A rental firm lends cleaning machines to schools, clinics and offices. It needs a mobile disinfection spray robot: a self-driving indoor machine that carries water-based disinfectant and fills each room with mist fine enough to leave floors and desks dry.

The customers' untrained staff fill it, and push it once by hand along its route to teach it the rooms. They bump it, and they forget caps. One forgotten cap or one leaking part must not put liquid on the electrics. An emergency stop must end both driving and mist, and releasing it must restart nothing. Between hires the firm drains the machine, changes tired batteries without taking the body apart, and has two people lift it into a van.

The firm's wall docks exist already. They press on three contacts, stacked on the front centre line.

The maker builds small electrical appliances. It can have moulds made, but no dedicated tools for metal pieces, and its assemblers use hand tools and simple fixtures.

| Need | Target or limit |
|---|---|
| Yearly volume | 1,000 |
| Liquid carried | 16 litres |
| Mist | at least 2 litres an hour, to all sides, from at least 1,100 mm up |
| Running time | 4.5 h at a mean draw of 150 W |
| Speed | 0.3 m/s |
| Ramp, full | 8 degrees |
| Door threshold | 15 mm |
| Passage in which it turns round | 750 mm |
| Height | at most 1,500 mm |
| Empty mass | at most 55 kg |
| Dock contacts | 128 mm wide, at 114, 139 and 164 mm above the floor, each 20 mm high |
| Dock supply | 29.4 V, 8 A |

# The design

**What ramps and thresholds ask**

I allow 48.4 kg empty, so 64.4 kg full, or 632 N. On 8 degrees the weight pulls back with 88 N. Rolling takes about 13 N and a gentle 0.5 m/s² another 32 N. That makes 133 N, or 5.6 N m at each of two 168 mm wheels. For a knock I take twice half the weight on one wheel: 632 N.

A round body turns on the spot in a narrow passage, so the plan is a drum of 265 mm radius, with a wheel at each side and casters before and behind.

**Mist on 150 W**

| Way | Result |
|---|---|
| Air-blast nozzles | 40 l/min at 3 bar takes about 200 W of compressor: over the whole budget |
| Pump and fine nozzles | coarser drops wet the floor, and small bores clog |
| Ultrasonic discs under a shallow basin | 25 W and 650 ml/h each: chosen |

Three discs give 1.95 l/h, just short, so there are four: 2.6 l/h for 100 W. A 7 W blower pushes air over the basin. The mist rises through a duct in the middle of the tank and a 500 mm length of stock 75 mm PVC tube. Four square arms spread it. They open 4 × 35² = 4,900 mm², against 3,300 mm² in the spigot below them, so they don't throttle the flow.

**A steady basin under a careless hand**

The discs need a steady depth of about 30 mm. A pump with a level sensor would do it, but if it failed running it would empty 16 litres into the machine. I let the tank stand on the basin and feed it by gravity through a sprung poppet, which a float lever lifts.

The 72 g float works at 85 mm and the poppet at 18 mm, so the lever can lift with 0.706 × 85 / 18 = 3.3 N. Spring and liquid hold the poppet down with 1.35 + 0.4 N. Two 2.5 mm ports pass about 0.66 l/min from a full tank, fifteen times what the discs use.

If the poppet leaks, a second barrier acts. Rubber plugs shut the fill openings, so the tank breathes only through a pipe whose mouth lies 541 mm above the floor. Once liquid covers it, the flow should stop near 551 mm. The basin's rim is at 562 mm and the air riser's mouth at 564 mm. With a plug missing as well, two notches at the rear spill the liquid outside.

A hose with a tap, behind the air grille, drains the basin.

**Keeping the drive wheels down**

Three unsprung swivel casters set the chassis height. Their contact points lie 171 mm before and 177 mm behind the axle. Where floor and ramp meet, the ground under the axle is off their line by 171 × 177 × sin 8° / 348 = 12 mm. Rigid drive wheels would hang in the air at the foot of a ramp, so each wheel slides ±15 mm on two 12 mm rods.

Two springs press on each wheel: 1.22 N/mm × 60 mm = 73 N each. With about 4 kg of wheel and carrier, that puts 185 N on the floor. Climbing steadily needs a friction of 101 / 370 = 0.27, or 0.34 with both wheels at full droop.

The tyre stands 47 mm outboard of the rods. Plain bushes 60 mm long, at a friction of 0.2, would lose 2 × 0.2 × 47 / 60 = 31% of the wheel's load. Two ball bushings on each rod avoid that. The knock bends a rod by at most 632 × 47 / 2 = 14.9 N m, or 88 MPa.

Soft springs let a tall machine lean. They give 190 N m/rad, while the full weight, about 0.33 m up, takes away 210. Across an 8 degree ramp the lean moment is 29 N m, and the rear casters can hold only about 15. A 10 mm anti-roll bar joins the carriers. At about 15 N/mm it adds 15,000 × 0.394² = 2,300 N m/rad.

**Wheels that can be pushed**

Worm gearmotors would hold on a ramp, but nobody could push the robot to teach it. Hub motors drive directly: 6 N m rated against 5.6 needed, 15 N m peak, and 34 rpm for 0.3 m/s. The hub turns on 6001 and 6003 bearings, which take 253 and 379 N of the knock. Where the hollow axle enters its clamp, the knock makes 632 × 32 = 20 N m, or 68 MPa on the flats.

**Power, sight and stop**

4.5 h at 150 W is 675 Wh. The dock's 29.4 V suits seven lithium-ion cells in series. With them 28 Ah would give 725 Wh, and fall short once the battery had lost 7%; to bear a loss of 20% it needs 675 / 0.8 / 25.9 = 33 Ah. Seven 5 Ah cells side by side give 35 Ah, or 906 Wh. The 49 cells, of the 21700 size, stand in a square of 7 × 22.5 = 158 mm, 70 mm high, so a case of 175 × 183 × 112 mm has room for them and the protection board. They make up 49 × 0.07 = 3.4 kg of its 4.9 kg. The battery lies in a tray 17 mm above the floor.

A lidar looks out of a 49 mm slot between lower shell and cowl. The loom crosses the slot inside one rear post and the trunking beside it. No liquid line enters the chassis, and two keyed plug pairs join it to the atomizer.

The stop relays need both the stop circuit and an arming signal, which is given only after a reset. Releasing the button therefore starts nothing.

**Pieces**

| Family | Material | Process and what it asks |
|---|---|---|
| Floor plate, uprights, bridges, shelves, deck | steel, 3 to 6 mm | laser, bend; flat outlines, few folds |
| Lower shells, cowl, atomizer housing, tank, lids | ABS, 2 to 3 mm | injection moulding; draft and even walls |
| Carriers, hubs, covers | aluminium 6061 | mill or turn; bearing seats cut in one holding |
| Axles | steel 42CrMo4 | turn, mill, grind |
| Float lever and bracket | stainless 316 | laser, bend |
| Handles | acetal | saw from 8 mm sheet, round the edges, drill |
| Valve stem and pivot pin | stainless 316 | turn |
| Pipe, nozzle arms | PVC | saw from stock tube; turn the pipe's ends |
| Tyres, fill plugs | EPDM | rubber moulding |
| Motors, casters, lidar, computer, atomizers, blower | bought | stock sizes set their seats |

**From bench to van**

Each drive unit is built whole under its bridge, with clips that keep the springs shut in. Shelves, battery cage and drive units go on the floor plate, then deck and cowl. All leads but the battery's are plugged while the drum is open, and the shells close round it. The atomizer drops on four dowels. Tank, lids, collar, pipe and nozzle follow without tools.

For a new battery, the plug is pulled through the rear hatch and four screws release the tray below. The robot must be raised for this. A stand must then bear it and catch the tray. A wheel also comes out below, but its lead is unplugged behind the front shell.

Two people lift the robot by a handle on each side. The ring plate, which is the ceiling of the lidar's slot, would offer them only a 4 mm edge, so an 8 mm bar is screwed under it. The bar ends 3 mm above the lidar's window and leaves 38 mm for the fingers. It lies 279 mm up, and the empty weight at (64.4 × 0.33 − 16 × 0.66) / 48.4 = 0.22 m, so the robot hangs upright. For a jerk I take twice the weight, 475 N on each side. Even if all of it hung from the middle, it would bend the ring plate with 475 × 237 = 113 N m and the deck with 475 × 187 = 89 N m. Spread over their widths that is 82 and 130 MPa, and they yield at about 190 and 235.

**Check**

| Target | Verdict |
|---|---|
| 16 litres | met: 105,000 mm² × 166 mm, less 1.4 litres for bell and duct; the level stays 13 mm under the vent's end |
| Mist 2 l/h, all sides, 1,100 mm | 2.6 l/h rated, outlets about 1,300 mm up; output, spread and whether floors and desks stay dry to be tested |
| 4.5 h at 150 W | met: 6.0 h when new, and 4.8 h once the battery has lost 20%; what the brakes draw has still to come off this |
| 0.3 m/s | met: 34 rpm, of the 205 that the motors reach |
| 8 degree ramp | torque met: 101 × 0.084 / 2 = 4.2 N m when steady, of 6 rated, and 5.6 when speeding up, of 15 peak; grip on wet floors to be tested; tray clears the crest by 5 mm |
| 15 mm threshold | to be tested: from rest the front caster needs about 178 N, a friction of 0.48, and the drive wheels at a square edge 48 / 69 = 0.69; the tray clears the threshold by only 2 mm. If the wheels slip, wheels and casters must be larger |
| 750 mm passage | met: 548 mm over the bumper |
| Height 1,500 mm | met: 1,336 mm |
| 55 kg | met as drawn at 48.4 kg, or 24 kg for each of two lifters, who have a handle each; the changes listed below may add 6.6 kg, and the first unit is to be weighed |
| Dock contacts and supply | met: strips at the given heights; about 35 / 8 = 4.4 h of charging at 8 A, plus the taper |
| Single leak or forgotten cap | valve or cap: to be tested; missed for the seals and the drain hose under the basin, and for a drain tap left open, which lies just below the liquid's level: each could wet the atomizers' electronics and the blower's motor, which are potted for that reason, but also what lies below them. A tray round the blower and under the basin, hose and tap must lead leaks out at the rear, clear of the control board, plugs and switches. Its outlet must lie above the cowl's edge, 416 mm up, so the hose's loop, which hangs lower, must be raised |
| Stop | drive and mist are cut, and release restarts nothing; standstill on a ramp missed |
| Battery change | missed until there is a stand that bears the robot and catches the tray |
| Draining | met: the hose empties the basin and, through the valve, the tank; a full one takes up to 2 × 16 / 0.66 = 48 minutes |
| 1,000 a year | no metal piece needs a dedicated tool, provided that the two rear posts with their cable way are milled from bar, not extruded to shape; assembly time has still to be worked out |

Four points need a word more. With the stop pressed, shorted windings brake the wheels but don't lock them, so the robot creeps on a ramp. Each wheel needs a spring-applied brake for at least 1.5 × 88 × 0.084 / 2 = 5.5 N m, released by arming, or by hand when the battery is flat. Hub and carrier stand only 6 mm apart and must make room for it. The tank has no latch: empty, with its pipe, it weighs about 26 N and tips at 26 × 157 / 750 = 5 to 6 N on the nozzle. Latches must hold the tank to the housing and the housing to the chassis. Staff can then push at the tank; the cowl ends 450 mm up, too low to walk behind. The collar rests on both lids, so pipe and collar come off before each filling. The duct then lies open between the fill openings, and what is poured into it by mistake overfills the basin and can reach the blower through the riser. A catch must hold the collar up on the pipe instead, so that the pipe stays in. And a missing plug together with a leaking valve wets the floor.

The model that follows has no brakes, latches, stand, leak tray or collar catch yet. Next:

1. Work out brakes, latches, stand, collar catch and leak tray, with the hose's loop raised to suit the tray; release waits for all five.
2. Add up their mass and current, repeat the sums for empty mass, ramp, knock and running time, work out the assembly time, make the tests named above, and test how easily the whole robot tips, also when pushed over a threshold; all before release.
3. Keep the brakes to 0.8 × 906 / 4.5 − 150 = 11 W, which is all that the battery can spare them once it has lost 20%. Each watt more would take another 4.5 / 0.8 / 25.9 = 0.22 Ah. Release waits for this too.

design.py (build123d, millimetres) builds the pieces and their assembly, and ends with product, the parts list, where each made piece names the folder of its shop programs. Its other words: bodies: what moves as one, the first standing still; joins: how the copies of a body hold; joints: a tree, each at 0 in the pose drawn; holds_by: the pair that keeps a setting, or hand, or load; stops: copies that meet at the end of a range; followers: pushed along until they touch; rolls: how it runs on the floor; springs: their two ends; cables: drawn only; order: each copy with the way it comes from, and how far; show: about six seconds of the product at work; along: threaded on before the wire is fixed; carries: the load of its use; yearly: how many are made in a year; spec: the ratings, loads, sizes and flows of such a product; drives: what moves each axis; tools: tool points with their payload. Part 1 of 4:

FILE: design.py
"""Mobile ultrasonic disinfection robot: differential-drive chassis, 16 litre atomizer, four-way nozzle. The front is -y."""

from math import asin, cos, degrees, hypot, radians, sin, sqrt, tan

from build123d import *


WALL = 3  # moulded covers
THIN = 2  # small mouldings
CLEAR = {3: 3.4, 4: 4.5, 5: 5.5, 6: 6.6}  # ISO 273 clearance holes
BOSS_D, PILOT_D, PILOT_CLEAR = 8, 2.8, 4  # for 3.5 thread-forming screws

# Lower shell
SHELL_R, SHELL_Z, SHELL_H, SHELL_LIP_R = 265, 33, 205, 219
SHELL_DRAFT, SHELL_GAP = 0.6, 0.3
SHELL_SCREW_X, SHELL_SCREW_ZS, UPRIGHT_Y = 223, (122, 210), 116
RIM_SCREWS, RIM_SCREW_Z = ((73, 234), (172, 178)), 60  # x, and y of the tab behind each
SHELL_GRIP, SHELL_BORE = 15, 10
CAMERA_Z, CAMERA_D, CAMERA_SEAT, CAMERA_L, CAMERA_PITCH = 205, 52, 241, 25, 28
CAMERA_TURNS = (0, 90, -90)
STRIP_W, STRIP_H, STRIP_T, STRIP_ZS, STUD_TURN = 128, 20, 1.5, (114, 139, 164), 8
BUMPER_H, BUMPER_OUT, BUMPER_ARC = 10, 9, 176
BUMPER_LEAD, BUMPER_LEAD_Z = 112, 40  # where its lead passes the wall
HATCH_W, HATCH_H, HATCH_T, HATCH_R, HATCH_Z = 240, 100, 1.2, 6, 150
HATCH_SCREW_TURN, HATCH_SCREW_DZ, HATCH_LEDGE = 25, 42, 4.4
SCALLOP_D, SCALLOP_H, SCALLOP_DEPTH = 28, 8, 2.6  # for a finger, over the hatch

# Cowl
COWL_Z, COWL_H, COWL_KNEE, COWL_BLEND, COWL_DRAFT = 287, 163, 58, 30, 1
COWL_CREASES, COWL_GAP, COWL_LAND = (42, 48), 1.7, 2.5
NOTCH_W, NOTCH_DEPTH, NOTCH_R, NOTCH_LIP_R = 284, 34, 32, 6
COWL_BOSS_R, COWL_BOSSES = 239, {18: 15, -18: 15, 90: 19, -90: 19, 152: 23, -152: 23}  # turn from the front: pilot depth
SWITCH_Y, SWITCH_Z, SWITCH_TILT, SWITCH_X, SWITCH_HOLE = 226, 373, 45, 30, 22.3  # IEC 60947-5-1 hole
SWITCH_RECESS = (114, 48)
FLANK_PLUG_X, FLANK_PLUG_Z, FLANK_PLUG_D = 201, 398, 8
COWL_SEAL_W, COWL_SEAL_FOOT, COWL_SEAL_LIP, COWL_SEAL_T = 10, 0.8, 3, 2.4  # squeezed by a third

# Atomizer housing and tank
BASE_Z, WAIST_Z, SEAM_Z, TANK_TOP = 354, 450, 557, 777
BODY_W, BODY_D, BODY_DRAFT, SKIRT_DRAFT, BODY_CHAMFER, BODY_BLEND = 357, 315, 1.5, 0.6, 11, 8  # width and depth at the seam
SHOULDER_FRONT, SHOULDER_REAR, SLIDE_DRAFT = 30, 16, 2.5
PANEL_W, PANEL_H, PANEL_T, PANEL_R, PANEL_Z, PANEL_SINK = 142, 96, 2, 7, 497, 1
KNOB_D, KNOB_FACE_D, KNOB_H, KNOB_RIBS, KNOB_GAP = 42, 38, 17, 36, 1
KNOB_SWEEP, TICK_COUNT, TICK_R, TICK_L, TICK_W, TICK_DEPTH = 270, 7, 26, 3, 0.6, 0.3
KNOB_HUB, KNOB_BORE, KNOB_GRIP, POT_LUG_X = 4, 5.97, 9, 11
WINDOW_W, WINDOW_H, WINDOW_Z, WINDOW_LAP, WINDOW_T = 20, 130, 649, 6, 2
RECESS_W, RECESS_FRONT, RECESS_R, RECESS_Z = 284, 123, 14, 760
FILL_W, FILL_L, FILL_R, FILL_X, DAM_Y, DAM_H = 62, 110, 15, 92, 147, 10
GRILLE_W, GRILLE_H, GRILLE_Z, GRILLE_LAP, GRILLE_RIB = 166, 90, 502, 6, 7
GRILLE_COLUMNS, GRILLE_ROWS, GRILLE_SLOT, GRILLE_PITCH, GRILLE_HOOK_X = 3, 11, (42, 3.5), (48, 7), 48
GRILLE_GRIP, GRILLE_TAB, GRILLE_BARB, GRILLE_RAMP = (38, 22), (26, 6), 0.9, 30
FILTER_W, FILTER_H, FILTER_T = 45.5, 74, 6
STEP_H, LEAD_IN, BASIN_W, BASIN_D, BASIN_R, BASIN_Z = 5, 3, 250, 190, 20, 498
KEY_Y, KEY_TO, KEY_PLAY, KEYWAY_Z = -60, 138, 7, 535  # the tank's key rib and its notch in the basin
DISC_XY, DISC_D, DISC_HOLE, DISC_RING_D, DISC_RING_T, DISC_ROOM = 28, 25, 20, 31, 5, 4.2
DISC_BEAD_R, DISC_BEAD_H = 11.7, 0.5
CLAMP_W, CLAMP_T, CLAMP_XY, OSCILLATOR_W, OSCILLATOR_H = 52, 3, 15, 22, 36
CLAMP_BOSS_H, BLOWER_BOSS_H = 9, 11
RISER_AT, RISER_W, RISER_L, RISER_TOP = (-96, 36), 25, 50, 564  # its mouth lies above the basin's rim
BLOWER_T, BLOWER_MOUTH, BLOWER_HUB, BLOWER_SCROLL, BLOWER_INLET = 33, 58, (-23, -47), (41, 52), 66  # stock 9733 blower, 97 x 95 x 33
BLOWER_EARS, BLOWER_EAR_D, BLOWER_EAR_T = ((-61, -11), (18, -87)), 10, 4  # y and z from the middle of its mouth
BRACKET_W, BRACKET_H, BRACKET_Y, BRACKET_FLANGE, BRACKET_HOLE = 102, 102, -21, 19, (11.5, 35)  # the blower's
GASKET_L, GASKET_T, GASKET_ROOM = 62, 4, 2.7
LEVEL_AT, LEVEL_FLOAT_H, LEVEL_TRAVEL, LEVEL_SEAL_T, LEVEL_SEAL_ROOM = (-96, -50), 18, 10, 1.2, 1
LEVER_X, PIVOT_Y, PIVOT_Z, VALVE_ARM, FLOAT_ARM = 88, -42, 541, 18, 85
PIVOT_SEAT_Z, PIVOT_BOSS_YS = 516, (-14, 14)
TANK_FLOOR_Z, TANK_RIM, TANK_RIB, BAFFLE_H, TANK_SKIRT_Z, VALVE_GUIDE, VALVE_STEM_D = 571, 8, 2.4, 18, 541, 8, 5
TANK_SAG, BELL_D, BELL_H, BELL_CONE = 0.5, 124, 69, 25
PAN_T, PAN_LIFT, PAN_FLANGE, PAN_SCREW_UP, PAN_SCREW_Y = 1.5, 6, 20, 17, 110

# Air lock: the plugged tank takes its air from the basin, so liquid that rises to the vent's mouth stops the flow if the valve does not.
VENT_AT, VENT_D, VENT_BORE, VENT_SOCKET, VENT_TOP = (-30, -70), 12, 9, 12, 753
FILL_PLUG_H, FILL_PLUG_WALL, FILL_PLUG_LAP, FILL_PLUG_GRIP, FILL_PLUG_BEAD = 12, 2.5, 4, 0.5, 0.9
WEEP_X, WEEP_W, WEEP_H = 115, 25, 2  # a basin that is overfilled all the same spills outside, at the rear

# Drain
DRAIN_AT, DRAIN_BORE, SPIGOT_L = (-60, 77), 7, 18
HOSE_BORE, HOSE_D, HOSE_BEND, HOSE_LOOP, HOSE_END, HOSE_CLIP_X = 10, 13, 40, (135, 415), (10, 110, 520), 30
TAP_D, TAP_L, TAP_TAIL, TAP_PLUG_D = 20, 22, 16, 12

# Lids, collar, pipe and nozzle
LID_H, LID_FIELD, LID_BORDER, LID_SLOPE, LID_RING_H, LID_PLAY, LID_BACK = 14, 6, 7, 7, 18, 0.6, 145
DIAMOND_W, DIAMOND_L, DIAMOND_H, DIAMOND_PITCH = 12, 19, 0.8, (16, 25)
COLLAR_W, COLLAR_R, COLLAR_TOP_W, COLLAR_TOP_R, COLLAR_H, COLLAR_FOOT = 116, 44, 86, 36, 26, 4
PIPE_D, PIPE_WALL, PIPE_L, PIPE_Z, PIPE_SOCKET = 75, 2, 500, 748, 30  # 75 mm PVC tube
DUCT_D, DUCT_HOLE, DUCT_SEAT, PIPE_SEAT, PIPE_LEAD = 83.4, 84, 75.4, 71.4, 3  # the seats take tube of 75 +0.3 with a wall of 2 +0.4
ORING_D, ORING_ROOM, ORING_GROOVE, ORING_DOWN, DUCT_ORING_DOWN = 2, 1.6, 2.7, 20, 9
HUB_D, HUB_H, HUB_WALL, HUB_FOOT, HUB_SPIGOT = 103, 56, 2.5, 7, 28
ARM_W, ARM_WALL, ARM_RISE, ARM_Z, ARM_FROM, ARM_TO, ARM_COUNT, NOZZLE_TURN = 38, 1.5, 15, 15, 52, 185, 4, -37
SLEEVE_W, SLEEVE_WALL, SLEEVE_FROM, SLEEVE_TO = 42, 1.9, 39, 72

# Drive wheels: 6.5 inch hub motors; z runs outward from the middle of the tyre
WHEEL_X, TYRE_D, TYRE_W, RIM_D = 197, 168, 36, 134
RIM_FROM, RIM_TO, RIM_NOSE, RIM_NOSE_D, RIM_FLOOR = -20, 24, 34, 100, 20
RIM_FLANGE_D, TYRE_BORE, TYRE_FOOT_W, TYRE_LEAD = 142, 131, 40.6, 2  # the tyre is stretched 2.3% on its seat and nipped between two flanges
ROTOR_D, ROTOR_BORE, ROTOR_FROM, ROTOR_TO, STATOR_D = 122, 108, -12, 14, 107
COVER_T, COVER_SPIGOT, COVER_BOSS_D, COVER_BOSS_TO, COVER_PCD, COVER_SCREWS = 6, 3, 44, -11, 128, 6
OUTER_BEARING, INNER_BEARING, SEAL = (12, 28, 8, 17.1), (17, 35, 10, 22.8), (17, 28, 5)  # 6001, 6003, DIN 3760
BEARING_GRIP, BEARING_SLIP = 0.02, 0.01  # the outer rings turn, so they are tight (N7), and the inner rings slide (g6)
SHIM_T = 0.5  # chosen from 0.2 to 0.8 to leave 0.05 of end float
AXLE_FROM, AXLE_SHOULDER, AXLE_D, AXLE_FLATS, AXLE_COLLAR, AXLE_BORE, AXLE_PORT, AXLE_PORT_Z = -66, -32, 16, 13, 22, 9, 7, -6
GROMMET_BORE, GROMMET_L = 5.5, 6.5  # it lines the port as far as the bore
STATOR_SEAT_D, STATOR_FROM, STATOR_TO = 20, -1, 16

# Suspension
CARRIER_X, CARRIER_W, CARRIER_L, CARRIER_H, CARRIER_LOW = 150, 30, 120, 65, -6
ROD_Y, ROD_D, ROD_FLATS, ROD_FLATS_L, DROOP, BUMP = 42, 12, 10, 8, 15, 15
BUSH_D, BUSH_L = 21, 30  # LM12UU ball bushings, two on each rod
STOP_D, STOP_L, STOP_WASHER_T, SLEEVE_D, ROD_CLIP = 24, 11, 2.5, 17, (10, 20, 1.2)  # DIN 6799, size 10
CAP_L, CAP_T, CAP_SCREW_Y = 52, 8, 17
SPRING_D, SPRING_WIRE, SPRING_COILS, SPRING_FREE = 23, 2, 14, 145
BAR_D, BAR_X, BAR_Y, BAR_Z, BAR_BEND, BAR_BUSH_D, BAR_BUSH_L = 10, 115, -127, 112, 15, 12, 15
BLOCK_X, BLOCK_W, BLOCK_L, BLOCK_SCREW_Y, BLOCK_SLOT = 95, 10, 32, 11, (12.4, 10.3)

# Casters: 75 mm twin wheels
CASTERS = ((0, -193), (116, 155), (-116, 155))  # swivel axes
CASTER_D, CASTER_TREAD, CASTER_TRACK, CASTER_TRAIL = 75, 15, 38, 22
CASTER_PLATE, CASTER_PLATE_T, CASTER_HOLE, WELL_R = 84, 4, 34, 67
FRONT_SPACERS, REAR_SPACERS = ((84, -150), (84, -205)), ((160, 92), (40, 215))
SPACER_L, SPACER_AF, SHELF_T = 60, 13, 6

# Frame
FLOOR_R, FLOOR_T, TAB_W, TAB_H = 258, 5, 20, 36
UPRIGHT_X, UPRIGHT_W, UPRIGHT_T, UPRIGHT_FLANGE, UPRIGHT_HOLE = 204, 56, 5, 30, (17, 19)
BRIDGE_W, BRIDGE_T, WHEEL_WELL, CAP_WELL = 106, 3, (69, 172), (46, 56)
TRAY_W, TRAY_L, TRAY_Y, TRAY_Z, TRAY_T, TRAY_LIP, TRAY_FLANGE, TRAY_HOLE = 180, 188, -20, 17, 2, 15, 24, (60, 27)
BATTERY, PAD_T, PAD_FREE, CAGE_L, CAGE_SCREW, TRAY_SCREW = (175, 183, 112), 4, 6, 176, (104, 70), (104, 50)
BATTERY_PORT, CLIP_AT, MOTOR_CABLE_D = (-42, 106), (97, -85, 128), 7.5
DECK_R, DECK_Z, DECK_T, DECK_TAB_W = 234, 231, 3, 44
LIDAR_Y, LIDAR_D, LIDAR_H, LIDAR_PCD = -160, 58, 50, 42
POST_H, HEX_AF, HEX_POSTS = 53, 14, ((0, -100), (138, 80), (-138, 80))
BOX_POST, BOX_POST_W, BOX_POST_L, BOX_POST_PORT, BOX_POST_WAY = (117, 135), 25, 50, 18, (19, 22)
TRUNK_W, TRUNK_L, TRUNK_H, TRUNK_WALL = 25, 35, 52.5, 2
RING_R, RING_T, TOP_R, TOP_T, TOP_SPACER = 259, 4, 248, 3, (80, 115)
HANDLE, HANDLE_X, HANDLE_HOLE = (25, 110, 8), 237, 42  # under the ring plate, and above the lidar's window
DOWEL_AT, DOWEL_D, DOWEL_L, DOWEL_FOOT_D = (152, 120), 10, 11, 16

# Electrics
DRIVER_Y, DRIVER, DRIVER_HOLE, WASHER_T = -186, (150, 97, 31), (69, 12), 0.8
COMPUTER_Y, COMPUTER, COMPUTER_HOLE, COMPUTER_LIFT, PORT_DEPTH = 15, (150, 96, 48), (69, 30), 8, 6
PORTS = {  # the computer's sockets, which face the rear: x, height, and the size of the mouth
    "supply": (-52, 14, 9, 9), "serial": (0, 14, 19, 10), "network": (32, 14, 15, 13), "speaker": (52, 14, 6, 6),
    "left camera": (-48, 32, 13, 6), "front camera": (-16, 32, 13, 6), "lidar": (16, 32, 13, 6), "right camera": (48, 32, 13, 6)}
WIFI_AT, WIFI, WIFI_HOLE, ANTENNA_X = (-175, -30), (70, 104, 24), (24, 47), -26
SPEAKER_AT, SPEAKER_W, SPEAKER_HOLE = (150, -90), 66, 26
SOCKET_AT, SOCKET_D = (25, -50), 16  # GX16
BARREL_END = 17  # of a ring terminal
BOARD_T, BOARD_R, BOARD_LIFT, BOARD_EDGE = 1.6, 3, 10, 5
POWER_BOARD, POWER_AT = (200, 104), (0, 158)
MOTION_BOARD, MOTION_AT = (120, 62), (0, -72)
MIST_BOARD, MIST_AT = (110, 110), (116, 0)
POWER_PLUGS = {"battery": (-42, 42), "computer": (-52, -30), "stop": (90, -2), "key": (90, -10), "mist": (84, 28), "dock": (-84, 26), "link": (-32, -45), "drive": (62, 10), "brake": (72, -44)}
MOTION_PLUGS = {"link": (-20, 25), "computer": (-42, 25), "mist": (34, 25), "driver": (24, -25), "bumper": (-30, -25)}
MIST_PLUGS = {"power": (-22, -48), "signal": (-40, -34), "knob": (16, -48), "level": (34, -48), "blower": (-26, 48), "disc 1": (-46, 30), "disc 2": (-46, 14), "disc 3": (-46, -2), "disc 4": (-46, -18)}

# Float valve
LEVER_T, LEVER_W, LEVER_RISE, PIVOT_D, PIVOT_W, FLOAT_D, FLOAT_H, FLOAT_FALL = 1, 18, 7, 4, 21, 60, 36, 6.6
PIVOT_HEAD_D, PIVOT_HEAD_T = 7, 1.5
VALVE_HEAD_D, VALVE_HEAD_T, VALVE_SEAL_D, VALVE_SEAL_T, VALVE_BEAD_R, VALVE_BEAD_H = 20, 2, 20, 2, 8.9, 0.3
VALVE_SPRING_D, VALVE_SPRING_WIRE, VALVE_SPRING_COILS, VALVE_SPRING_L, VALVE_SPRING_FREE = 8, 0.5, 5, 10, 15
VALVE_PORT_D, VALVE_PORT_R, VALVE_PORTS = 2.5, 6.5, 2  # 0.7 l/min from a full tank
STRAINER_D, STRAINER_H, STRAINER_WALL, STRAINER_GAP, STRAINER_SEAT, STRAINER_SEAT_H = 28, 14, 2, 5, 27.2, 4

# Levels that follow
AXLE_Z = TYRE_D / 2
FLOOR_TOP = SHELL_Z + FLOOR_T
SHELF_Z = FLOOR_TOP + SPACER_L
SHELF_TOP = SHELF_Z + SHELF_T
DRIVER_Z = SHELF_TOP + WASHER_T
ROD_L = DECK_Z - BRIDGE_T - FLOOR_TOP
CARRIER_TOP = AXLE_Z + CARRIER_LOW + CARRIER_H
STOP_Z = AXLE_Z + CARRIER_LOW - DROOP - STOP_L
ROD_GROOVE = STOP_Z - STOP_WASHER_T - FLOOR_TOP
SPRING_FITTED = FLOOR_TOP + ROD_L - CARRIER_TOP
CAGE_Z = TRAY_Z + TRAY_T + BATTERY[2] + PAD_T
COMPUTER_Z = CAGE_Z + COMPUTER_LIFT
POST_Z = DECK_Z + DECK_T
RING_Z = POST_Z + POST_H
TOP_Z = BASE_Z - TOP_T
PAN_Z = BASE_Z + PAN_LIFT
BASIN_UNDER = BASIN_Z - WALL
LEVEL_Z = BASIN_Z + LEVEL_SEAL_ROOM
VALVE_TIP = PIVOT_Z + LEVER_RISE
VALVE_NECK = TANK_FLOOR_Z + WALL + VALVE_SEAL_T - VALVE_TIP
VALVE_CLIP = TANK_FLOOR_Z - VALVE_GUIDE - VALVE_SPRING_L - VALVE_TIP
PIVOT_CLIP = PIVOT_W + 0.4
VALVE_AT = (LEVER_X, PIVOT_Y - VALVE_ARM)
BLOWER_Z = BASIN_UNDER - GASKET_ROOM
GRIP_Y = (FILTER_H - GRILLE_GRIP[1]) / 2 - THIN
SHORT_FILTER_H = FILTER_H - GRILLE_GRIP[1] - 2 * THIN - 0.5


# ---------------------------------------------------------------- helpers

ON_BASE = (Align.CENTER, Align.CENTER, Align.MIN)
HANGING = (Align.CENTER, Align.CENTER, Align.MAX)


def slope(angle):
    return tan(radians(angle))


def both(*points):
    """Each point and its mirror image across x = 0."""
    return [(side * x, *rest) for x, *rest in points for side in (1, -1)]


def four(x, y):
    return both((x, y), (x, -y))


def polar(r, turn):
    """The point at r from the middle, turned from the front."""
    return r * sin(radians(turn)), -r * cos(radians(turn))


def half_section(*points):
    """The (r, z) section of a round piece, to be revolved about z."""
    with BuildSketch(Plane.XZ) as section:
        Polygon(*points, align=None)
    return section.sketch


def turned(*points):
    with BuildPart() as p:
        revolve(half_section(*points), Axis.Z)
    return p.part


def rounded(w, l, r, z=0, at=(0, 0)):
    with BuildSketch(Plane.XY.offset(z)) as outline:
        with Locations(at):
            RectangleRounded(w, l, r)
    return outline.sketch


def drafted(w, l, r, z0, z1, draft, at=(0, 0)):
    """A round-cornered block, w by l at z0, that narrows by the draft toward z1."""
    with BuildPart() as p:
        extrude(rounded(w, l, r, z0, at), abs(z1 - z0), dir=(0, 0, z1 - z0), taper=draft)
    return p.part


def holes(points, d):
    """Round holes in the sketch that is being drawn."""
    with Locations(*points):
        Circle(d / 2, mode=Mode.SUBTRACT)


def bores(places, d, depth):
    """Round holes that run from each place down its z, in the part that is being built."""
    with Locations(*places):
        Cylinder(d / 2, depth, align=HANGING, mode=Mode.SUBTRACT)


def pilots(places, depth):
    """Moulded holes for thread-forming screws, with half a degree of draft."""
    with Locations(*places):
        Cone(PILOT_D / 2 + 0.05 - depth * slope(0.55), PILOT_D / 2 + 0.05, depth, align=HANGING, mode=Mode.SUBTRACT)


def facing(point, way):
    """A place whose z points the given way."""
    return Plane(origin=point, z_dir=way).location


def radial(r, turn, z):
    """A place on the round shell, its z pointing outward and its y up."""
    return Rot(0, 0, turn) * Pos(0, -r, z) * Rot(90, 0, 0)


# ---------------------------------------------------------------- lower shell

SHELL_SCREWS = both(*[(SHELL_SCREW_X, -UPRIGHT_Y, z - SHELL_Z) for z in SHELL_SCREW_ZS])
RIM_SEATS = both(*[(x, -y, RIM_SCREW_Z - SHELL_Z) for x, y in RIM_SCREWS])
HATCH_SCREWS = [(side * HATCH_SCREW_TURN, up * HATCH_SCREW_DZ) for side in (1, -1) for up in (1, -1)]


def shell_body(inset=0.0):
    """The drum of the lower shell. Its top rises toward the parting, for draft."""
    with BuildPart() as p:
        with Locations((0, 0, -inset)):
            Cylinder(SHELL_R - inset, SHELL_H + 20, align=ON_BASE)
        split(bisect_by=(Plane(origin=(0, -SHELL_R, SHELL_H - inset))).rotated((SHELL_DRAFT, 0, 0)), keep=Keep.BOTTOM)
        fillet(p.faces().sort_by(Axis.Z)[-1].edges(), 4.5 - inset)
    return p.part


def shell_patch(w, h, corner, z, r0, r1):
    """A patch of the shell's front between two radii, w by h as seen from the front."""
    with BuildPart() as p:
        with BuildSketch(Plane.XZ):
            with Locations((0, z - SHELL_Z)):
                RectangleRounded(w, h, corner)
        extrude(amount=SHELL_R + 10)
        add(turned((r0, 0), (r1, 0), (r1, SHELL_H), (r0, SHELL_H)), mode=Mode.INTERSECT)
    return p.part


def shell_half(seats):
    """Half the drum with its lip, the side cameras' half holes and a counterbored boss at each seat."""
    cup, reach = SHELL_GRIP - WALL, 45
    with BuildPart() as p:
        add(shell_body(WALL))
        with Locations(*[facing(seat, (0, -1, 0)) for seat in seats]):
            add(turned((0, 0), (4.6, 0), (4.9, cup), (7.2, cup), (7.8, reach), (0, reach)), mode=Mode.SUBTRACT)
        room = p.part
    with BuildPart() as p:
        add(shell_body())
        add(room, mode=Mode.SUBTRACT)
        Cylinder(SHELL_LIP_R, 3 * SHELL_H, mode=Mode.SUBTRACT)
        split(bisect_by=Plane.XZ.offset(SHELL_GAP), keep=Keep.TOP)
        with Locations(*[facing(seat, (0, -1, 0)) for seat in seats]):
            add(turned((0, -1), (CLEAR[4] / 2, -1), (CLEAR[4] / 2 + 0.15, SHELL_GRIP), (SHELL_BORE / 2 - 0.2, SHELL_GRIP), (SHELL_BORE / 2 + 0.2, reach), (0, reach)), mode=Mode.SUBTRACT)
        bores([radial(SHELL_R + 1, turn, CAMERA_Z - SHELL_Z) for turn in CAMERA_TURNS[1:]], CAMERA_D + 1, 10)
    return p.part


def make_front_shell():
    with BuildPart() as p:
        add(shell_half(SHELL_SCREWS + RIM_SEATS))
        bores([radial(SHELL_R + 1, 0, CAMERA_Z - SHELL_Z)], CAMERA_D + 1, 10)
        with BuildSketch(Plane.XZ):
            with Locations(*both(*[(polar(SHELL_R - 6, STUD_TURN)[0], z - SHELL_Z) for z in STRIP_ZS])):
                SlotOverall(7, CLEAR[4])  # for the strips' studs
            with Locations((-BUMPER_LEAD, BUMPER_LEAD_Z - SHELL_Z)):
                Circle(2.2)
        extrude(amount=SHELL_R, mode=Mode.SUBTRACT)
    return p.part


def hatch_scallop(inset=0.0):
    """The dish over the hatch or, with an inset, the wall behind it."""
    floor, h = SCALLOP_D / 2 - SCALLOP_DEPTH + 0.4 * inset, SCALLOP_DEPTH + 1
    with BuildPart() as p:
        with Locations(radial(SHELL_R - SCALLOP_DEPTH - inset, 0, HATCH_Z - SHELL_Z + HATCH_H / 2 + SCALLOP_H - SCALLOP_D / 2)):
            Cone(floor, floor + h, h, align=ON_BASE)
    return p.part


def make_rear_shell(drilled=True):
    seat = SHELL_R - HATCH_T
    with BuildPart() as p:
        add(shell_half(SHELL_SCREWS))
        add(shell_patch(HATCH_W + 8, HATCH_H + 8, 10, HATCH_Z, seat - HATCH_LEDGE, SHELL_R - 1))
        add(hatch_scallop(WALL - 0.4))
        add(hatch_scallop(), mode=Mode.SUBTRACT)
        add(shell_patch(HATCH_W + 1.4, HATCH_H + 1.4, 6, HATCH_Z, seat, SHELL_R + 1), mode=Mode.SUBTRACT)
        add(shell_patch(HATCH_W - 32, HATCH_H - 16, 12, HATCH_Z, SHELL_R - 10, SHELL_R + 1), mode=Mode.SUBTRACT)
        if drilled:
            bores([radial(SHELL_R, turn, HATCH_Z - SHELL_Z + dz) for turn, dz in HATCH_SCREWS], 4, 10)  # M3 heat-set inserts
    return p.part


def curved_plate(r, t, w, h):
    """A rolled plate round the front, w across its outer chord, centred on z = 0."""
    half = degrees(asin(w / 2 / (r + t)))
    with BuildPart() as p:
        with BuildSketch(Plane.XZ.rotated((0, 0, -90 - half))):
            with Locations((r + t / 2, 0)):
                Rectangle(t, h)
        revolve(axis=Axis.Z, revolution_arc=2 * half)
    return p.part


def make_charging_strip():
    return curved_plate(SHELL_R, STRIP_T, STRIP_W, STRIP_H)


def make_hatch():
    with BuildPart() as p:
        add(curved_plate(SHELL_R - HATCH_T, HATCH_T, HATCH_W, HATCH_H))
        fillet(p.edges().filter_by(lambda e: e.length < 2 * HATCH_T), HATCH_R)
        bores([radial(SHELL_R + 1, turn, dz) for turn, dz in HATCH_SCREWS], CLEAR[3], 4)
    return p.part


def make_bumper():
    with BuildPart() as p:
        with BuildSketch(Plane.XZ.rotated((0, 0, -90 - BUMPER_ARC / 2))) as section:
            with Locations((SHELL_R, 0)):
                Rectangle(BUMPER_OUT, BUMPER_H, align=Align.MIN)
            fillet(section.vertices().group_by(Axis.X)[-1], BUMPER_H / 2 - 0.5)
        revolve(axis=Axis.Z, revolution_arc=BUMPER_ARC)
    return p.part


def make_camera():
    """Bezel with lens and infrared lamps; it stands on its back."""
    with BuildPart() as p:
        Cylinder(CAMERA_D / 2, CAMERA_L, align=ON_BASE)
        fillet(p.edges().sort_by(Axis.Z)[-1], 2)
        bores([(0, 0, CAMERA_L)], CAMERA_D - 10, 2)
        bores([(0, 0, CAMERA_L)], CAMERA_D - 13, 9)
        with Locations((0, 0, CAMERA_L - 9)):
            Cylinder(7.5, 6.5, align=ON_BASE)
            with PolarLocations(14, 8):
                Cylinder(2.5, 4, align=ON_BASE)
        bores([(0, 0, CAMERA_L)], 9, 4)
        bores(both((CAMERA_PITCH / 2, 0, 7)), 3, 7)
    return p.part


def make_camera_glass():
    with BuildPart() as p:
        Cylinder(CAMERA_D / 2 - 5, 1.5, align=ON_BASE)
    return p.part


# ---------------------------------------------------------------- cowl

SWITCH_PLANE = Plane(origin=(0, SWITCH_Y, SWITCH_Z - COWL_Z), x_dir=(-1, 0, 0), z_dir=(0, sin(radians(SWITCH_TILT)), cos(radians(SWITCH_TILT))))


def body_size(z, inset=0.0):
    """Half width and half depth of the atomizer housing and tank at height z."""
    grown = (SEAM_Z - max(z, WAIST_Z)) * slope(BODY_DRAFT) + max(WAIST_Z - z, 0) * slope(SKIRT_DRAFT) - inset
    return BODY_W / 2 + grown, BODY_D / 2 + grown


def octagon(a, b, c):
    return [(a - c, -b), (a, c - b), (a, b - c), (a - c, b), (c - a, b), (-a, b - c), (-a, c - b), (c - a, -b)]


def body_outline(z, base, inset=0.0, blend=True):
    """The chamfered plan of the body at height z, for a piece whose origin lies at base."""
    with BuildSketch(Plane.XY.offset(z - base)) as outline:
        Polygon(*octagon(*body_size(z, inset), BODY_CHAMFER - 0.6 * inset), align=None)
        if blend:
            fillet(outline.vertices(), BODY_BLEND - inset)
    return outline.sketch


def cowl_section(z, inset):
    """Round in the ring, then drawn in along eight creases to the plan of the housing."""
    past = max(z + 0.4 * inset - COWL_KNEE + COWL_BLEND / 2, 0)
    share = (past**2 / (2 * COWL_BLEND) if past < COWL_BLEND else past - COWL_BLEND / 2) / (COWL_H - COWL_KNEE)
    r = SHELL_R - inset - z * slope(COWL_DRAFT)
    corners = octagon(*body_size(WAIST_Z, inset - COWL_GAP - COWL_LAND), BODY_CHAMFER + 1 - 0.6 * inset)
    turns = [quarter + crease for quarter in range(0, 450, 90) for crease in COWL_CREASES]
    edges = []
    for k in range(8):
        a, b = Vector(corners[k]), Vector(corners[(k + 1) % 8])
        points = [Vector(polar(r, turns[k] + (turns[k + 1] - turns[k]) * i / 8)) * (1 - share) + (a + (b - a) * i / 8) * share + Vector(0, 0, z) for i in range(9)]
        edges.append(Edge.make_spline(points, parameters=list(range(9))))
    return Wire(edges)


def cowl_notch(inset=0.0):
    """The notch for panel and grille, seen from the front."""
    floor, flank = COWL_H - NOTCH_DEPTH - inset, NOTCH_W / 2 + inset
    with BuildSketch(Plane.XZ) as notch:
        right = [(flank - 8, floor), (flank - 0.5, floor + NOTCH_DEPTH - 1), (flank + 14, floor + NOTCH_DEPTH + 4)]
        Polygon(*right, *[(-x, z) for x, z in right[::-1]], align=None)
        fillet(notch.vertices().group_by(Axis.Y)[1], NOTCH_LIP_R - inset)
        fillet(notch.vertices().group_by(Axis.Y)[0], NOTCH_R + inset)
    return notch.sketch


def cowl_body(inset=0.0):
    """The cowl as a solid, with the notches for panel and grille and the recess for the switches."""
    low, high, steps = -inset, COWL_H - 0.4 * inset, 20
    w, h = SWITCH_RECESS
    with BuildPart() as p:
        add(Solid.make_loft([cowl_section(low + (high - low) * k / steps, inset) for k in range(steps + 1)]))
        extrude(cowl_notch(inset), SHELL_R, both=True, mode=Mode.SUBTRACT)
        with BuildSketch(SWITCH_PLANE.offset(-inset)):
            SlotOverall(w + inset, h + inset)
        with BuildSketch(SWITCH_PLANE.offset(20 - inset)):
            with Locations((0, 9)):
                SlotOverall(w + 26 + inset, h + 26 + inset)
        loft(mode=Mode.SUBTRACT)
    return p.part


def notch_border(y, width):
    """The notch with a border of that width, in the plane at y."""
    floor, flank = COWL_H - NOTCH_DEPTH - width, NOTCH_W / 2 + width
    with BuildSketch(Plane.XZ.offset(-y)) as border:
        Polygon((flank - 8 - width / 5, floor), (flank, COWL_H), (-flank, COWL_H), (8 + width / 5 - flank, floor), align=None)
        fillet(border.vertices().group_by(Axis.Y)[0], NOTCH_R + width)
    return border.sketch


def make_cowl_seal():
    """Closed-cell sponge strip, stuck round the housing along the cowl's edge. Its ramp leads it into the cowl, and what runs down the tank runs on over it. Its origin is the cowl's.."""
    wall, rows = body_size(WAIST_Z)[1], ((COWL_SEAL_FOOT, COWL_SEAL_W), (COWL_SEAL_T, COWL_SEAL_LIP))  # how far out, how wide
    with BuildPart() as p:
        loft([body_outline(WAIST_Z, COWL_Z + width, -out) for out, width in (*rows, (COWL_SEAL_T, 0))], ruled=True)
        for side in (1, -1):
            loft([notch_border(side * (wall + out), width) for out, width in ((-1, COWL_SEAL_W), *rows)], ruled=True)
        extrude(cowl_notch(), SHELL_R, both=True, mode=Mode.SUBTRACT)
        loft([body_outline(z, COWL_Z) for z in (BASE_Z, WAIST_Z)], mode=Mode.SUBTRACT)
    return p.part


def flank_seats():
    """The places of the two plugs on the cowl's flanks, z outward."""
    body = cowl_body()
    return [facing(*min(body.find_intersection_points(Axis((side * FLANK_PLUG_X, 0, FLANK_PLUG_Z - COWL_Z), (0, 1, 0))), key=lambda hit: hit[0].Y)) for side in (1, -1)]


def make_flank_plug():
    """Domed push-in plug; its head lies on z = 0."""
    r = FLANK_PLUG_D / 2
    return turned((0, 0), (r - 0.9, 0), (r - 0.9, -6), (r - 0.5, -6), (r + 0.4, -WALL - 0.4), (r + 0.4, -WALL - 0.1), (r - 0.1, -WALL - 0.1), (r - 0.1, 0), (r + 1.5, 0), (r + 1.3, 0.7), (r - 1, 1.4), (0, 1.7))


def make_cowl(drilled=True):
    seat = BASE_Z - COWL_Z
    with BuildPart() as room:
        add(cowl_body(WALL))
        with Locations(*[(*polar(COWL_BOSS_R, turn), seat) for turn in COWL_BOSSES]):
            Cone(BOSS_D / 2 - 0.3, BOSS_D / 2 + 0.3, 35, align=ON_BASE, mode=Mode.SUBTRACT)
    with BuildPart() as p:
        add(cowl_body())
        add(room.part, mode=Mode.SUBTRACT)
        extrude(body_outline(WAIST_Z, COWL_Z, -COWL_GAP), -NOTCH_DEPTH - 10, mode=Mode.SUBTRACT)
        for turn, depth in COWL_BOSSES.items():
            pilots([facing((*polar(COWL_BOSS_R, turn), seat), (0, 0, -1))], depth)
        if drilled:
            bores([SWITCH_PLANE.location * Pos(x, 0, 1) for x in (SWITCH_X, -SWITCH_X)], SWITCH_HOLE, WALL + 2)
            bores([place * Pos(0, 0, 1) for place in flank_seats()], FLANK_PLUG_D, WALL + 3)
    return p.part


# ---------------------------------------------------------------- atomizer housing

DISCS = four(DISC_XY, DISC_XY)
CLAMP_SCREWS = [(x + dx, y + dy) for x, y in DISCS for dx, dy in four(CLAMP_XY, CLAMP_XY)]
BLOWER_SCREWS = [(RISER_AT[0] + BLOWER_T / 2 + BRACKET_HOLE[0], RISER_AT[1] + BRACKET_Y + side * BRACKET_HOLE[1]) for side in (1, -1)]
PIVOT_SCREWS = [(LEVER_X, PIVOT_Y + y) for y in PIVOT_BOSS_YS]
PAN_SCREWS = [facing((side * body_size(BASE_Z + PAN_SCREW_UP)[0], y, PAN_SCREW_UP), (side, 0, 0)) for side in (1, -1) for y in (-PAN_SCREW_Y, 0, PAN_SCREW_Y)]


def wall_plane(z, base, turn=0):
    """The outer face of the body's front wall (or rear, turned 180) at height z: z outward, y up."""
    return Plane(Rot(0, 0, turn) * Pos(0, -body_size(z)[1], z - base) * Rot(90 - BODY_DRAFT, 0, 0))


def housing_body(inset=0.0):
    """The housing as a solid: the step that locates the tank and the basin, both with a lead-in, the notch for the tank's key, and the air riser."""
    top, basin, lead = SEAM_Z + STEP_H - inset, BASIN_Z - BASE_Z - inset, LEAD_IN - 0.6 * inset
    w, d, r, key = BASIN_W + 2 * inset, BASIN_D + 2 * inset, BASIN_R + inset, 2 * (KEY_PLAY + inset) + TANK_RIB
    with BuildPart() as p:
        loft([body_outline(z, BASE_Z, inset) for z in (BASE_Z - inset, WAIST_Z, SEAM_Z - inset)], ruled=True)
        loft([body_outline(z, BASE_Z, inset + THIN + 0.5 + more) for z, more in ((SEAM_Z - 2 * WALL, 0), (top - lead, 0), (top, lead))], ruled=True)
        add(drafted(w, d, r, SEAM_Z + STEP_H + 1 - BASE_Z, basin, 1.5), mode=Mode.SUBTRACT)
        add(drafted(w + 2 * lead, d + 2 * lead, r + lead, top - BASE_Z, top - lead - 1 - BASE_Z, 45), mode=Mode.SUBTRACT)
        add(drafted(3 * key, key, 4 + inset, SEAM_Z + STEP_H + 1 - BASE_Z, KEYWAY_Z - BASE_Z - inset, 1.5, (KEY_TO + KEY_PLAY + inset - 1.5 * key, KEY_Y)), mode=Mode.SUBTRACT)
        add(drafted(RISER_W + 2 * (WALL - inset), RISER_L + 2 * (WALL - inset), 3 + WALL - inset, basin - 1, RISER_TOP - BASE_Z + inset / 2, 1, RISER_AT))
    return p.part


def make_atomizer_housing(drilled=True):
    floor, under = BASIN_Z - BASE_Z, BASIN_Z - BASE_Z - WALL
    with BuildPart() as p:
        add(housing_body())
        add(housing_body(WALL), mode=Mode.SUBTRACT)
        # transducer seats, blind bosses for the oscillators, the blower's bracket and the float's pivot, and the spigot on which the drain hose is cemented
        with Locations(*[(x, y, under) for x, y in DISCS]):
            add(turned((DISC_RING_D / 2 + 1, 0), (DISC_RING_D / 2 + 3, 0), (DISC_RING_D / 2 + 3, -WALL), (DISC_RING_D / 2 + 1, -WALL)))
        bores([(x, y, floor) for x, y in DISCS[0 if drilled else 1:]], DISC_HOLE, WALL)  # the sprue stands on the first until it is drilled
        with Locations(*[(x, y, under) for x, y in CLAMP_SCREWS]):
            Cone(BOSS_D / 2 - 0.3, BOSS_D / 2 - 0.2, DISC_ROOM, align=HANGING)
        for points, h, foot in ((CLAMP_SCREWS, CLAMP_BOSS_H, DISC_ROOM), (BLOWER_SCREWS, BLOWER_BOSS_H, 0)):
            with Locations(*[(x, y, under) for x, y in points]):
                add(turned((0, h), (BOSS_D / 2 - 0.4, h), (BOSS_D / 2 - 0.2, 1), (0, 1)))
            pilots([facing((x, y, under - foot), (0, 0, -1)) for x, y in points], foot + h - THIN)
        with Locations(*[(x, y, floor) for x, y in PIVOT_SCREWS]):
            Cone(BOSS_D / 2, BOSS_D / 2 - 0.3, PIVOT_SEAT_Z - BASIN_Z, align=ON_BASE)
        pilots([(x, y, PIVOT_SEAT_Z - BASE_Z) for x, y in PIVOT_SCREWS], PIVOT_SEAT_Z - BASIN_Z)
        bores([(*LEVEL_AT, floor)], 8.2, WALL)
        with Locations((*DRAIN_AT, under)):
            Cone(HOSE_BORE / 2 - 0.2, HOSE_BORE / 2 - 0.02, SPIGOT_L, align=HANGING)
        with Locations((*DRAIN_AT, floor)):
            Cone(DRAIN_BORE / 2, DRAIN_BORE / 2 + 0.3, WALL + SPIGOT_L, align=HANGING, mode=Mode.SUBTRACT)
        front = wall_plane(PANEL_Z, BASE_Z)
        with BuildSketch(front.offset(-PANEL_SINK)):
            RectangleRounded(PANEL_W + 0.6, PANEL_H + 0.6, PANEL_R + 0.3)
        extrude(amount=2 * PANEL_SINK, taper=-SLIDE_DRAFT, mode=Mode.SUBTRACT)
        with Locations(front):
            Cone(5.05, 5.25, WALL + 1, align=HANGING, mode=Mode.SUBTRACT)
        with BuildSketch(wall_plane(GRILLE_Z, BASE_Z, 180).offset(-WALL - 0.5)):
            RectangleRounded(GRILLE_W - 2 * GRILLE_LAP, GRILLE_H - 2 * GRILLE_LAP, 4)
        extrude(amount=WALL + 2, taper=-SLIDE_DRAFT, mode=Mode.SUBTRACT)
        if drilled:
            bores([front.location * Pos(POT_LUG_X, 0)], 3, WALL + 1)  # for the potentiometer's lug
            with Locations(*PAN_SCREWS):
                CounterSinkHole(CLEAR[3] / 2, 3.4, depth=WALL + 1, counter_sink_angle=90)
    return p.part


TICK_TURNS = [KNOB_SWEEP * (k / (TICK_COUNT - 1) - 0.5) for k in range(TICK_COUNT)]


def make_panel():
    with BuildPart() as p:
        with BuildSketch():
            RectangleRounded(PANEL_W, PANEL_H, PANEL_R)
            Circle(10, mode=Mode.SUBTRACT)
        extrude(amount=PANEL_T)
        with Locations(*[Rot(0, 0, turn) * Pos(0, TICK_R, PANEL_T) for turn in TICK_TURNS]):
            Box(TICK_W, TICK_L, TICK_DEPTH, align=HANGING, mode=Mode.SUBTRACT)
    return p.part


def make_knob(reamed=True):
    """A ribbed cup with a pointer; its hub is reamed to grip a split, knurled 6 mm shaft."""
    r0, r1, lean = KNOB_D / 2, KNOB_FACE_D / 2, degrees((KNOB_D - KNOB_FACE_D) / 2 / KNOB_H)
    with BuildPart() as p:
        Cone(r0 - 0.4, r1, KNOB_H, align=ON_BASE)
        fillet(p.edges().sort_by(Axis.Z)[-1], 1.2)
        for place in PolarLocations(r0 - 0.9, KNOB_RIBS).locations:
            with Locations(place * Pos(0, 0, 0.01) * Rot(0, -lean, 0) * Pos(0, 0, -0.5)):
                Cylinder(0.9, KNOB_H - 2, align=ON_BASE)
        split(bisect_by=Plane.XY, keep=Keep.TOP)
        Cone(r0 - 0.4 - THIN, r1 - THIN + 0.2, KNOB_H - THIN, align=ON_BASE, mode=Mode.SUBTRACT)
        with Locations((0, 0, KNOB_HUB)):
            Cone(4.8, 5, KNOB_H - THIN - KNOB_HUB, align=ON_BASE)
            Cone(2.75, 2.6, KNOB_H - THIN - KNOB_HUB, align=ON_BASE, mode=Mode.SUBTRACT)
            if reamed:
                Cylinder(KNOB_BORE / 2, KNOB_GRIP, align=ON_BASE, mode=Mode.SUBTRACT)
        with Locations((0, r1 - 8, KNOB_H)):
            Box(1, 10, 1, mode=Mode.SUBTRACT)
    return p.part


GRILLE_HOOKS = four(GRILLE_HOOK_X, GRILLE_H / 2 - GRILLE_LAP - 0.2)
BARB_ROOT = 0.4 - WALL  # the ramp bears on the wall's inner edge
BARB_CREST = BARB_ROOT - GRILLE_BARB / slope(GRILLE_RAMP)


def make_grille():
    """Air inlet."""
    w, h = GRILLE_GRIP
    with BuildPart() as p:
        with BuildSketch():
            RectangleRounded(GRILLE_W, GRILLE_H, 8)
            with Locations(*[slot for slot in GridLocations(*GRILLE_PITCH, GRILLE_COLUMNS, GRILLE_ROWS).locations if slot.position.X or slot.position.Y < GRIP_Y - h / 2 - 2 * THIN]):
                SlotOverall(*GRILLE_SLOT, mode=Mode.SUBTRACT)
        extrude(amount=WALL)
        add(drafted(w + 2 * THIN, h + 2 * THIN, 3 + THIN, 0, -GRILLE_RIB, 1, (0, GRIP_Y)))
        add(drafted(w, h, 3, WALL, THIN - GRILLE_RIB, 1, (0, GRIP_Y)), mode=Mode.SUBTRACT)
        add(drafted(GRILLE_TAB[0], THIN + 0.4, 1, THIN - GRILLE_RIB, WALL + GRILLE_TAB[1], 0.6, (0, GRIP_Y)))
        for x, y in both((GRILLE_PITCH[0] / 2, 0)):
            add(drafted(THIN, GRILLE_H - 2 * GRILLE_LAP - 4, 0.5, 0, -GRILLE_RIB, 1, (x, y)))
        for x, y in GRILLE_HOOKS:
            out, ramp = y / abs(y), ((0, BARB_ROOT), (GRILLE_BARB, BARB_CREST))
            hook = ((0, 0), *ramp, (GRILLE_BARB, BARB_CREST - 0.5), (-0.4, BARB_CREST - 3), (-1.2, BARB_CREST - 3), (-1.4, 0))
            window = ((-0.1, WALL), *ramp, (1.4, BARB_CREST), (1.7, WALL))  # the steel for the barb comes through here
            for outline, half, mode in ((hook, 5, Mode.ADD), (window, GRILLE_SLOT[0] / 2, Mode.SUBTRACT)):
                with BuildSketch(Plane.YZ.offset(x)):
                    Polygon(*[(y + out * u, z) for u, z in outline][:: int(out)], align=None)
                extrude(amount=half, both=True, mode=mode)
    return p.part


def filter_pad(h):
    """Open-cell pad behind one column of slots, which keeps drops and fog out of the housing."""
    with BuildPart() as p:
        with BuildSketch():
            RectangleRounded(FILTER_W, h, 2)
        extrude(amount=FILTER_T)
    return p.part


def make_air_filter():
    return filter_pad(FILTER_H)


def make_short_filter():
    """The middle pad ends under the finger pocket."""
    return filter_pad(SHORT_FILTER_H)

# ---------------------------------------------------------------- tank


def tank_body(inset=0.0):
    """The tank as a solid: round shoulders, chamfered flanks, and the lid's recess, which is open to the rear."""
    low, top = SEAM_Z - inset, TANK_TOP - inset
    with BuildPart() as p:
        for z in (low, top):
            with BuildSketch(Plane.XY.offset(z - SEAM_Z)):
                Rectangle(*[2 * half for half in body_size(z, inset)])
        loft(ruled=True)
        for end, radius in ((0, SHOULDER_FRONT), (-1, SHOULDER_REAR)):
            fillet(p.edges().filter_by(Axis.X).group_by(Axis.Z)[-1].sort_by(Axis.Y)[end], radius - inset)
        flanks = p.faces().sort_by(Axis.X)[0], p.faces().sort_by(Axis.X)[-1]
        chamfer([e for f in flanks for e in f.edges() if e.center().Z > 0], BODY_CHAMFER - 0.6 * inset)
        if not inset:
            fillet(p.edges().filter_by(lambda e: e.center().Z > 1 and abs(e.tangent_at(0.5).X) < 0.1), BODY_BLEND)
        add(drafted(RECESS_W + 2 * inset, BODY_D + 2 * inset, RECESS_R + inset, RECESS_Z - SEAM_Z - inset, TANK_TOP - SEAM_Z + 5, -3, (0, BODY_D / 2 - RECESS_FRONT)), mode=Mode.SUBTRACT)
    return p.part


WEEPS = both((WEEP_X, BODY_D / 2, 0))


def make_tank_shell(drilled=True):
    with BuildPart() as p:
        add(tank_body())
        add(tank_body(WALL), mode=Mode.SUBTRACT)
        loft([body_outline(z, SEAM_Z, THIN) for z in (SEAM_Z - 1, TANK_FLOOR_Z + WALL)], mode=Mode.SUBTRACT)  # rebate for the floor
        with Locations(*WEEPS):
            Box(WEEP_W, 2 * WALL, WEEP_H, align=ON_BASE, mode=Mode.SUBTRACT)
        with BuildSketch(Plane.XY.offset(RECESS_Z - SEAM_Z)):
            if drilled:
                Circle(DUCT_HOLE / 2)
            with Locations(*both((FILL_X, 0))):
                RectangleRounded(FILL_W, FILL_L, FILL_R)
        extrude(amount=-WALL, mode=Mode.SUBTRACT)
        add(drafted(RECESS_W + WALL, THIN, 0.5, RECESS_Z - SEAM_Z, RECESS_Z + DAM_H - SEAM_Z, 1, (0, DAM_Y)))  # what is spilt runs back into the tank
        with BuildSketch(wall_plane(WINDOW_Z, SEAM_Z).offset(-WALL - 0.5)):
            SlotOverall(WINDOW_H, WINDOW_W, rotation=90)
        extrude(amount=WALL + 2, taper=-SLIDE_DRAFT, mode=Mode.SUBTRACT)
    return p.part


def make_fill_plug():
    """Shuts a fill opening airtight, under the lid. Its rim lies on z = 0, its bead passes the wall, and it is pulled by the rib across its dish.."""
    rows = ((0, FILL_PLUG_GRIP), (-WALL, FILL_PLUG_GRIP), (-WALL - 1.5, FILL_PLUG_BEAD), (-FILL_PLUG_H, -1))  # z, and how far it stands beyond the opening
    dish = ((THIN, FILL_PLUG_GRIP - FILL_PLUG_WALL), (-WALL - 1.5, FILL_PLUG_GRIP - FILL_PLUG_WALL - 0.1), (FILL_PLUG_WALL - FILL_PLUG_H, -0.5 - FILL_PLUG_WALL))

    def outline(z, out):
        return rounded(FILL_W + 2 * out, FILL_L + 2 * out, FILL_R + out, z)

    with BuildPart() as p:
        loft([outline(*row) for row in rows], ruled=True)
        extrude(outline(0, FILL_PLUG_LAP), THIN)
        loft([outline(*row) for row in dish], ruled=True, mode=Mode.SUBTRACT)
        add(drafted(FILL_W - 20, FILL_PLUG_WALL, 1, FILL_PLUG_WALL - FILL_PLUG_H, THIN, 0.6))
    return p.part


def make_window():
    with BuildPart() as p:
        with BuildSketch():
            SlotOverall(WINDOW_H + 2 * WINDOW_LAP, WINDOW_W + 2 * WINDOW_LAP, rotation=90)
        extrude(amount=WINDOW_T)
    return p.part


def lid_body(inset=0.0):
    """Both lid halves as one solid: a raised border, a sunken field, and the ring under the collar."""
    w, l, at = RECESS_W - 2 * LID_PLAY, RECESS_FRONT + LID_BACK - LID_PLAY, (0, (LID_BACK - RECESS_FRONT + LID_PLAY) / 2)
    edge, foot = LID_BORDER - inset / 2, LID_BORDER + LID_SLOPE - inset / 2
    with BuildPart() as p:
        add(drafted(w - 2 * inset, l - 2 * inset, RECESS_R - inset, -inset, LID_H - inset, 2, at))
        loft([rounded(w - 2 * foot, l - 2 * foot, 6, LID_FIELD - inset, at), rounded(w - 2 * edge, l - 2 * edge, 6 + LID_SLOPE, LID_H - inset, at)], mode=Mode.SUBTRACT)
        add(drafted(COLLAR_W + 2 - 2 * inset, COLLAR_W + 2 - 2 * inset, COLLAR_R + 1 - inset, LID_FIELD - 1 - inset, LID_RING_H - inset, 4))
    return p.part


def make_right_lid():
    (px, py), margin = DIAMOND_PITCH, LID_BORDER + LID_SLOPE + 1
    spots = [(i * px / 2 + 7.5, j * py / 2 + 1.5) for i in range(17) for j in range(-10, 12) if (i + j) % 2 == 0]
    spots = [(x, y) for x, y in spots if x + DIAMOND_W / 2 < RECESS_W / 2 - margin and margin - RECESS_FRONT < y - DIAMOND_L / 2 and y + DIAMOND_L / 2 < LID_BACK - margin]
    with BuildPart() as p:
        add(lid_body())
        add(lid_body(THIN), mode=Mode.SUBTRACT)
        Cylinder(DUCT_D / 2 + 1, 3 * LID_RING_H, mode=Mode.SUBTRACT)
        split(bisect_by=Plane.YZ.offset(LID_PLAY / 2), keep=Keep.TOP)
        with BuildSketch(Plane.XY.offset(LID_FIELD)):
            with Locations(*[(x, y) for x, y in spots if (x / (COLLAR_W / 2 + 9)) ** 2.4 + (abs(y) / (COLLAR_W / 2 + 12)) ** 2.4 > 1]):
                Polygon((DIAMOND_W / 2, 0), (0, DIAMOND_L / 2), (-DIAMOND_W / 2, 0), (0, -DIAMOND_L / 2), align=None)
        extrude(amount=DIAMOND_H)
    return p.part


def make_left_lid():
    with BuildPart() as p:
        add(make_right_lid())
        mirror(about=Plane.YZ, mode=Mode.REPLACE)
    return p.part


def collar_body(inset=0.0):
    rows = [(COLLAR_W + 0.4, COLLAR_R + 0.2, -inset), (COLLAR_W, COLLAR_R, COLLAR_FOOT - inset / 4), (COLLAR_TOP_W + inset, COLLAR_TOP_R + inset / 2, COLLAR_H - inset)]
    with BuildPart() as p:
        loft([rounded(w - 2 * inset, w - 2 * inset, r - inset, z) for w, r, z in rows], ruled=True)
    return p.part


def make_collar():
    with BuildPart() as p:
        add(collar_body())
        fillet(p.faces().sort_by(Axis.Z)[-1].edges(), 2.5)
        add(collar_body(THIN), mode=Mode.SUBTRACT)
        Cylinder(PIPE_D / 2 + 0.3, 3 * COLLAR_H, mode=Mode.SUBTRACT)
    return p.part


# ---------------------------------------------------------------- pipe and nozzle

ARM_PLANES = [Plane(Rot(0, 0, k * 360 / ARM_COUNT) * Pos(0, 0, ARM_Z) * Rot(90 - ARM_RISE, 0, 0)) for k in range(ARM_COUNT)]


def make_pipe():
    """Its foot has a lead-in for the tank's O-ring; its head is bored for the nozzle, with a lead-in too."""
    r, bore, seat, floor = PIPE_D / 2, PIPE_D / 2 - PIPE_WALL, PIPE_SEAT / 2, PIPE_L - HUB_SPIGOT - 2
    with BuildPart() as p:
        revolve(half_section((bore, 0), (r - 0.8, 0), (r, PIPE_LEAD), (r, PIPE_L), (seat + 0.6, PIPE_L), (seat, PIPE_L - PIPE_LEAD), (seat, floor), (bore, floor - 1)), Axis.Z)
    return p.part


def make_nozzle_foot(grooved=True):
    """Closes the hub from below; its spigot, with an O-ring 68 x 2, is pushed into the 75 mm pipe, on whose end it stands."""
    bore, rim = PIPE_SEAT / 2, HUB_D / 2
    with BuildPart() as p:
        revolve(half_section((bore - 1, -HUB_SPIGOT), (bore - 0.4, 1 - HUB_SPIGOT), (bore - 0.15, 0), (PIPE_D / 2 + 3, 0), (rim, HUB_FOOT - 2), (rim, HUB_FOOT), (rim - HUB_WALL - 0.1, HUB_FOOT),
                             (rim - HUB_WALL - 0.2, HUB_FOOT + 3), (rim - 2 * HUB_WALL, HUB_FOOT + 3), (rim - 2 * HUB_WALL - 0.1, HUB_FOOT - 0.5), (PIPE_D / 2 + 2.5, HUB_WALL), (bore - WALL, HUB_WALL),
                             (bore - WALL - 0.4, -HUB_SPIGOT)), Axis.Z)
        if grooved:
            with Locations((0, 0, -ORING_DOWN - ORING_GROOVE / 2)):
                add(make_ring(2 * (bore - ORING_ROOM), PIPE_D, ORING_GROOVE), mode=Mode.SUBTRACT)
    return p.part


def hub_body(inset=0.0):
    with BuildPart() as p:
        with Locations((0, 0, -inset)):
            Cone(HUB_D / 2 - inset + inset * slope(1), HUB_D / 2 - inset - HUB_H * slope(1) + inset * slope(1), HUB_H, align=ON_BASE)
        fillet(p.edges().sort_by(Axis.Z)[-1], 3 - inset)
    return p.part


def hub_window():
    """The opening for the sleeve toward -y; its sill and its head follow the rising sleeve round the wall."""
    half = SLEEVE_W / 2 + 0.05
    sill, head = [[(x, ARM_Z + sqrt(r * r - x * x) * slope(ARM_RISE) + side * half / cos(radians(ARM_RISE))) for x in (-half, 0, half)] for r, side in ((HUB_D / 2 - HUB_WALL - 0.2, -1), (HUB_D / 2 - 0.8, 1))]
    with BuildPart() as p:
        with BuildSketch(Plane.XZ.offset(HUB_D / 2 - 10)) as window:
            with BuildLine():
                for edge in (sill, head):
                    ThreePointArc(*edge)
                for end in (0, -1):
                    Line(sill[end], head[end])
            make_face()
            fillet(window.vertices(), 1.5)
        extrude(amount=12)
    return p.part


def make_nozzle_hub():
    with BuildPart() as p:
        add(hub_body())
        add(hub_body(HUB_WALL), mode=Mode.SUBTRACT)
        with PolarLocations(0, ARM_COUNT):
            add(hub_window(), mode=Mode.SUBTRACT)
        chamfer(p.edges(Select.LAST).filter_by(lambda e: hypot(e.center().X, e.center().Y) > HUB_D / 2 - 1.2 and 2 < e.center().Z < HUB_H - 4 and e.geom_type != GeomType.LINE), 0.5)
    return p.part


def square_tube(w, wall, r, length):
    with BuildPart() as p:
        with BuildSketch():
            RectangleRounded(w, w, r)
            Rectangle(w - 2 * wall, w - 2 * wall, mode=Mode.SUBTRACT)
        extrude(amount=length)
    return p.part


def make_arm_sleeve():
    return square_tube(SLEEVE_W, SLEEVE_WALL, SLEEVE_WALL, SLEEVE_TO - SLEEVE_FROM)


def make_nozzle_arm():
    return square_tube(ARM_W, ARM_WALL, ARM_WALL, ARM_TO - ARM_FROM)


# ---------------------------------------------------------------- float valve and atomizer


def strainer_jaws():
    """Two jaws with a lead-in squeeze the strainer's rubber rim; the last of the liquid runs through the gaps between them."""
    r, h = STRAINER_SEAT / 2, STRAINER_SEAT_H
    with BuildPart() as p:
        revolve(half_section((r, 0), (r + THIN + 0.1, 0), (r + THIN, h), (r + 0.7, h), (r, h - 1.2)), Axis.Z)
        Box(2 * STRAINER_D, STRAINER_GAP, h, align=ON_BASE, mode=Mode.SUBTRACT)
    return p.part
